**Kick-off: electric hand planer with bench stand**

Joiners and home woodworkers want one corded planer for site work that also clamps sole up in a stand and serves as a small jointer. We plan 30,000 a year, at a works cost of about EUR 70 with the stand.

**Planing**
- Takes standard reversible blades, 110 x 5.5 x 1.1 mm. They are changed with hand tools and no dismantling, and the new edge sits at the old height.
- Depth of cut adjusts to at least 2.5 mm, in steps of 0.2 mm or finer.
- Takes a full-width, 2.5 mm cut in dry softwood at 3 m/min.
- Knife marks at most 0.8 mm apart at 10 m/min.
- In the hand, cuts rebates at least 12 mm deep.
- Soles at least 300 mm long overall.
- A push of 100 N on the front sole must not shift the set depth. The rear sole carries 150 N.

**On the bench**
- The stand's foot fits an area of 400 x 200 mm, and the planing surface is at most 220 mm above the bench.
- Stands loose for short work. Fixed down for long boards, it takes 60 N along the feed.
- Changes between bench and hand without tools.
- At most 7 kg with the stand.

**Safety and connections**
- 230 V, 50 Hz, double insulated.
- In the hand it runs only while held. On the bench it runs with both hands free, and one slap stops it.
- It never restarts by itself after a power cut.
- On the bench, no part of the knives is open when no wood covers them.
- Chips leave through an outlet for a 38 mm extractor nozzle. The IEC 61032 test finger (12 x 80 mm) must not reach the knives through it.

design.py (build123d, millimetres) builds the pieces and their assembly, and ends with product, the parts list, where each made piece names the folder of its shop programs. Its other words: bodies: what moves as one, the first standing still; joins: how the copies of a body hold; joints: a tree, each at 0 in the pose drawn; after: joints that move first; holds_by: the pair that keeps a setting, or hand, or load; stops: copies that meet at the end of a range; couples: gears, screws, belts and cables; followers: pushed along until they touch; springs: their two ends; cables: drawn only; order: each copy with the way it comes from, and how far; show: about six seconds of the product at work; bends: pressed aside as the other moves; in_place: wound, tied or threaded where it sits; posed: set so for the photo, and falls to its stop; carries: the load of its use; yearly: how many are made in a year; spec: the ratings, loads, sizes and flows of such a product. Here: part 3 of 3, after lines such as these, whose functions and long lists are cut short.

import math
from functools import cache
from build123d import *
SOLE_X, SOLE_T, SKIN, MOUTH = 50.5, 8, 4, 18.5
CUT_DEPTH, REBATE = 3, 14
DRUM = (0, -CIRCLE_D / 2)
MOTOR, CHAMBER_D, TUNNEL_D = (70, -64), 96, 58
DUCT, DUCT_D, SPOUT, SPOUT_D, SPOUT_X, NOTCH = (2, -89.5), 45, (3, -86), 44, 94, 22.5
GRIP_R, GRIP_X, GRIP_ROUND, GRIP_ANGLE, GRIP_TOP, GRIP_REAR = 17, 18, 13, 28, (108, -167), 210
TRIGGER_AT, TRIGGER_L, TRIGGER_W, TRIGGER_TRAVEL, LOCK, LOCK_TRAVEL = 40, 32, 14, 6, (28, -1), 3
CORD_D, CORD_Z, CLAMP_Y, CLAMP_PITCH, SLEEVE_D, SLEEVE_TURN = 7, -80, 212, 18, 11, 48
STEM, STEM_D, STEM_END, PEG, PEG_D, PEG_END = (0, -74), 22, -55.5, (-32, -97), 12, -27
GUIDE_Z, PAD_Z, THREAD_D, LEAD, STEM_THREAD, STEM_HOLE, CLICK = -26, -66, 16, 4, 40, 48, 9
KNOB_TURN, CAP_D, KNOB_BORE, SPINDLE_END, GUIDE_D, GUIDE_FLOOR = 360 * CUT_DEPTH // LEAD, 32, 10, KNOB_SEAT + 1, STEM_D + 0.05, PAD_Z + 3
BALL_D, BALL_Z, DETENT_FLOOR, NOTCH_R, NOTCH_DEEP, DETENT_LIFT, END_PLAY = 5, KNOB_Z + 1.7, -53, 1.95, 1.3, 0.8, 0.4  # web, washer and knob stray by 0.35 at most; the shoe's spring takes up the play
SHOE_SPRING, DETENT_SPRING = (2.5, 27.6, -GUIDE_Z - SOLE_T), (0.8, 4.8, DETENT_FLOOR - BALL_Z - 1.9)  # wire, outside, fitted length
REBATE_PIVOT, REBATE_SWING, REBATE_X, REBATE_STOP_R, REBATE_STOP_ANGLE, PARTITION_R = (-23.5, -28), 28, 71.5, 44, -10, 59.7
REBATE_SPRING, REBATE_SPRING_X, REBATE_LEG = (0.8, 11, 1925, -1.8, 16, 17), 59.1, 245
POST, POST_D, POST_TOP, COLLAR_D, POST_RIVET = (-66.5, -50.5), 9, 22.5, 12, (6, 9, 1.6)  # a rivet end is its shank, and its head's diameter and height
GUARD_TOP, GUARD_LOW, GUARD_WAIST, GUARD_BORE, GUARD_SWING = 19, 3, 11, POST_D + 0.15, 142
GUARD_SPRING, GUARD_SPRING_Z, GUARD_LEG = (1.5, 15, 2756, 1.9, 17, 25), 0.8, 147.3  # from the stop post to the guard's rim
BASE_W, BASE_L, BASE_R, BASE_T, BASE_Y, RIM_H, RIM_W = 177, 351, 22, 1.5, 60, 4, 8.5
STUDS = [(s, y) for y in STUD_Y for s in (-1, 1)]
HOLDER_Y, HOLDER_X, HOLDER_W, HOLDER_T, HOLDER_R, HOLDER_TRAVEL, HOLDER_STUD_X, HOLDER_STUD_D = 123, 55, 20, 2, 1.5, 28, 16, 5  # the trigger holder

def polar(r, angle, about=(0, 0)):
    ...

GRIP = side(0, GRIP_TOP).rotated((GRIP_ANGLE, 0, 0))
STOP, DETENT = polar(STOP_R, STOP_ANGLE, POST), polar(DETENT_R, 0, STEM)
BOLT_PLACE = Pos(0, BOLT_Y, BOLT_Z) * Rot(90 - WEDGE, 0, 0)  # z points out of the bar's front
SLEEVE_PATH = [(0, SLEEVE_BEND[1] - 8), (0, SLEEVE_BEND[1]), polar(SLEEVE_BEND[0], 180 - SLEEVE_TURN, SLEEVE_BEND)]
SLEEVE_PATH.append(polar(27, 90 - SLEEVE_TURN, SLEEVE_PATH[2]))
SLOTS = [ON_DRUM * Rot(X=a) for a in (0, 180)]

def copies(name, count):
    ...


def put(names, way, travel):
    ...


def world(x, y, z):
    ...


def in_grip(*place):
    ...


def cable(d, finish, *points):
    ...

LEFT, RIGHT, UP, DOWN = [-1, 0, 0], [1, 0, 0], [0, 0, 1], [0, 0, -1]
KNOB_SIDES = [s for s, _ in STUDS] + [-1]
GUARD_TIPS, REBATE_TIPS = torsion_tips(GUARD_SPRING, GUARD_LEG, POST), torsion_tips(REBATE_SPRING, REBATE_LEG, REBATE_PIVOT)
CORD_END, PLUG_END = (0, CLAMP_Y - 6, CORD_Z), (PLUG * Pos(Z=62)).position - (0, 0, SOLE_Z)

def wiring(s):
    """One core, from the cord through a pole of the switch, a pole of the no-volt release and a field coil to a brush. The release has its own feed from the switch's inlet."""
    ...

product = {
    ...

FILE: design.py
    "joints": [
        {"name": "motor", "type": "hinge", "on": "frame", "moves": "rotor", "at": world(0, *MOTOR), "axis": RIGHT},
        {"name": "cutter", "type": "hinge", "on": "frame", "moves": "drum", "at": world(0, *DRUM), "axis": RIGHT},
        {"name": "dial", "type": "hinge", "on": "frame", "moves": "knob", "at": world(*STEM, PAD_Z), "axis": UP, "range": [0, KNOB_TURN], "holds_by": ["Detent ball-1", "Depth knob-1"]},
        {"name": "depth", "type": "slide", "on": "frame", "moves": "shoe", "at": world(*STEM, GUIDE_Z), "axis": DOWN, "range": [0, CUT_DEPTH]},
        {"name": "detent", "type": "slide", "on": "frame", "moves": "ball", "at": world(*DETENT, BALL_Z), "axis": UP, "range": [0, DETENT_LIFT]},
        {"name": "guard", "type": "hinge", "on": "frame", "moves": "guard", "at": world(*POST, GUARD_LOW), "axis": DOWN, "range": [0, GUARD_SWING], "holds_by": "load", "posed": True},
        {"name": "rebate", "type": "hinge", "on": "frame", "moves": "rebate guard", "at": world(REBATE_X, *REBATE_PIVOT), "axis": LEFT, "range": [0, REBATE_SWING]},
        # The button only frees the trigger; springs in the switch return both
        {"name": "lock", "type": "slide", "on": "frame", "moves": "button", "at": world(*in_grip(*LOCK, -GRIP_X)), "axis": RIGHT, "range": [0, LOCK_TRAVEL]},
        {"name": "trigger", "type": "slide", "on": "frame", "moves": "trigger", "at": world(*in_grip(TRIGGER_AT, GRIP_R, 0)), "axis": list(-GRIP.y_dir), "range": [0, TRIGGER_TRAVEL], "after": {"lock": LOCK_TRAVEL}},
        {"name": "holder", "type": "slide", "on": "frame", "moves": "holder", "at": [0, HOLDER_Y, BASE_T], "axis": LEFT, "range": [0, HOLDER_TRAVEL],
         "after": {"lock": LOCK_TRAVEL, "trigger": TRIGGER_TRAVEL}, "holds_by": ["Holder washer-1", "Trigger holder-1"]}],

    "stops": [*[{"joint": "dial", "at": a, "between": ["Depth knob-1", "Housing-1"]} for a in (0, KNOB_TURN)],
              {"joint": "guard", "at": 0, "between": ["Guard-1", "Stop post-1"]}, {"joint": "guard", "at": GUARD_SWING, "between": ["Guard-1", "Rear sole-1"]},
              *[{"joint": "rebate", "at": a, "between": ["Rebate guard-1", "Housing-1"]} for a in (0, REBATE_SWING)],
              *[{"joint": "holder", "at": a, "between": ["Trigger holder-1", stud]} for a, stud in zip((0, HOLDER_TRAVEL), copies("Holder stud", 2))]],
    "couples": [{"follows": "cutter", "drive": "motor", "between": ["Drum pulley-1", "Motor pulley-1"], "belt": "Belt-1"},
                {"follows": "depth", "drive": "dial", "ratio": LEAD / 360, "between": ["Front shoe-1", "Spindle-1"]}],
    "followers": [{"joint": "detent", "between": ["Detent ball-1", "Depth knob-1"], "toward": -1}],
    "bends": [["Shoe packing-1", "Front shoe-1"]],

    "springs": [{"copy": "Shoe spring-1", "from": ["frame", world(*STEM, GUIDE_Z)], "to": ["shoe", world(*STEM, -SOLE_T)]},
                {"copy": "Detent spring-1", "from": ["frame", world(*DETENT, DETENT_FLOOR)], "to": ["ball", world(*DETENT, DETENT_FLOOR - DETENT_SPRING[2])]},
                {"copy": "Guard spring-1", **{end: [body, world(x, y, z + GUARD_SPRING_Z)] for end, body, (x, y, z) in zip(("from", "to"), ("frame", "guard"), GUARD_TIPS)}},
                {"copy": "Rebate spring-1", **{end: [body, world(x + REBATE_SPRING_X, y, z)] for end, body, (y, z, x) in zip(("from", "to"), ("frame", "rebate guard"), REBATE_TIPS)}}],
    "cables": [cable(CORD_D, "black rubber", CORD_END, *[(*p, CORD_Z) for p in SLEEVE_PATH[1:]], (42, 257, -82), (78, 248, -88), (111, 229, -98), (137, 213, -110), (160, 207, -122), (215, 198, -165), (265, 190, -175), tuple(PLUG_END)),
               *wiring(1), *wiring(-1)],  # the cord is 3 m long
    "order": [
        {"group": "stand", "steps": [{"put": ["Stand base-1"]}, put(copies("Stand leg", 4), UP, 10), put(copies("Holder stud", 2), DOWN, 15), put("Trigger holder-1", UP, 15),
                                     put(copies("Holder washer", 2), UP, 12), put(copies("Holder nut", 2), UP, 12)]},
        *[{"group": f"bar {k + 1}", "steps": [{"put": [f"Clamp bar-{k + 1}"]}, put(copies("Knife bolt", 6)[3 * k:3 * k + 3], list(Plane(slot * BOLT_PLACE).z_dir), 10),
                                              put(copies("Height screw", 4)[2 * k:2 * k + 2], list(Plane(slot).z_dir), 15)]} for k, slot in enumerate(SLOTS)],
        {"group": "cutter", "steps": [{"put": ["Drum-1"]}, put("Drum shaft-1", LEFT, 125), put("@bar 1", RIGHT, 120), put("@bar 2", RIGHT, 120), put(copies("Knife", 2), RIGHT, 120),
                                      put("Drum bearing inner ring-1, Drum bearing outer ring-1", RIGHT, 10)]},
        {"group": "rotor", "steps": [{"put": ["Armature-1", "Armature winding-1", "Commutator-1"]}, put("Fan-1", LEFT, 50), put("Small bearing inner ring-1, Small bearing outer ring-1", RIGHT, 10)]},
        # The 6200s are pressed in by their outer rings, and the shafts into their inner rings, which are backed up through the bracket's holes
        {"group": "drive", "steps": [{"put": ["Bearing bracket-1"]}, *[put(f"Large bearing inner ring-{k}, Large bearing outer ring-{k}", RIGHT, 20) for k in (1, 2)],
                                     put("Bearing retainer-1", RIGHT, 10), put(copies("Retainer screw", 2), LEFT, 20), put("@cutter", RIGHT, 35), put("@rotor", RIGHT, 35), put("Drum pulley-1, Motor pulley-1", LEFT, 20)]},
        *[{"group": f"clamp {k + 1}", "steps": [{"put": [f"Knob stud-{k + 1}"]}, put(f"Clamp knob-{k + 1}", [s, 0, 0], 35)]} for k, s in enumerate(KNOB_SIDES)],  # moulded over the stud
        {"group": "guard", "steps": [{"put": ["Guard carrier-1"]}, put("Guard post-1, Stop post-1", UP, 12), put("Guard spring-1", UP, 25), put("Guard-1", UP, 25),  # the guard winds its spring as it goes on
                                     {"put": ["Guard clip-1"], "path": [[-12, 0, 0], [0, 0, 10]]}]},
        {"group": "planer", "steps": [
            {"put": ["Housing-1"]}, *[put(f"Stand nut-{k + 1}", [s, 0, 0], 15) for k, (s, _) in enumerate(STUDS)], put(copies("Rubber pin", 2), LEFT, 150),
            put("Field stack-1, Field coils-1", LEFT, 115), put(copies("Field screw", 2), LEFT, 115), put("Baffle-1", LEFT, 25), put("@drive", LEFT, 150), put(copies("Bracket screw", 5), LEFT, 35),
            {"put": ["Belt-1"], "in_place": "wound"},  # an endless belt, stretched on by turning the pulleys
            put("Belt cover-1", LEFT, 20), put("Belt cover screw-1", LEFT, 45),
            put(copies("Brush holder", 2), RIGHT, 35), put(copies("Holder screw", 2), RIGHT, 35),
            *[put(f"{name}-{k}", way, 30) for k, way in ((1, UP), (2, DOWN)) for name in ("Carbon brush", "Brush spring", "Brush cap")],
            put("Rebate spring-1", RIGHT, 20), put("Rebate guard-1", RIGHT, 20), put("Brush cover-1", RIGHT, 35), put(copies("Cover screw", 3), RIGHT, 40),
            put("No-volt release-1", UP, 45), put(copies("Release screw", 2), UP, 50), put("Rear sole-1", UP, 15), put(copies("Sole screw", 6), UP, 25),
            put("Spindle-1", UP, 85), put("Shoe packing-1", UP, 20), put("Shoe spring-1", UP, 30), put("Front shoe-1", UP, 60),  # the spindle is turned to draw the shoe in
            put("Thrust washer-1", DOWN, 20), put("Detent spring-1", DOWN, 20), put("Detent ball-1", DOWN, 10), put("Depth knob-1", DOWN, 20), put("Knob screw-1", DOWN, 40), put("Knob cap-1", DOWN, 10),
            put("Switch-1, Trigger-1, Lock button-1", LEFT, 20), put("Capacitor-1", LEFT, 20), put("Cord sleeve-1", LEFT, 40), put("Cord clamp-1", LEFT, 10), put(copies("Cord clamp screw", 2), LEFT, 20),  # the sleeve is on the cord by then
            put("Handle cover-1", LEFT, 30), put(copies("Handle screw", 4), LEFT, 35)]},
        {"put": ["@stand"]}, put("@planer", UP, 175), put("Fence-1", UP, 50), put("@guard", LEFT, 30), *[put(f"@clamp {k + 1}", [s, 0, 0], 20) for k, s in enumerate(KNOB_SIDES)],
        put(["Plug-1", *copies("Plug pin", 2)], UP, 10)],  # it comes moulded on the cord
    "show": [{"move": {"guard": GUARD_SWING}, "seconds": 0.7}, {"move": {"dial": KNOB_TURN}, "seconds": 0.9}, {"move": {"lock": LOCK_TRAVEL}, "seconds": 0.2}, {"move": {"trigger": TRIGGER_TRAVEL}, "seconds": 0.2},
             {"move": {"holder": HOLDER_TRAVEL, "motor": 360}, "seconds": 0.5}, {"move": {"motor": 1080, "guard": 0}, "seconds": 1, "steady": True}, {"move": {"motor": 2520, "rebate": REBATE_SWING}, "seconds": 1.7, "steady": True},
             {"move": {"holder": 0, "motor": 2700}, "seconds": 0.3}, {"move": {"trigger": 0, "rebate": 0, "dial": 0}, "seconds": 0.6}, {"move": {"lock": 0}, "seconds": 0.1}],
    "carries": [{"on": ["Rear sole-1"], "newtons": 150}, {"on": ["Front shoe-1"], "newtons": 100}],
    "spec": {"volts": 230, "watts": 1200, "grams": 6300, "work": [{"drive": "dial", "by": "hand", "out": "depth", "travel": CUT_DEPTH}],
             "loads": [{"joint": "guard", "newtons": 50}, {"joint": "dial", "newton_metres": 3}, {"joint": "cutter", "newton_metres": 2}],
             "flows": [{"of": "air", "in": world(85, *polar(34.5, 0, MOTOR)), "out": world(SPOUT_X - 2, *polar(SPOUT_D / 4, 90, SPOUT)), "bore": 3}]},
}
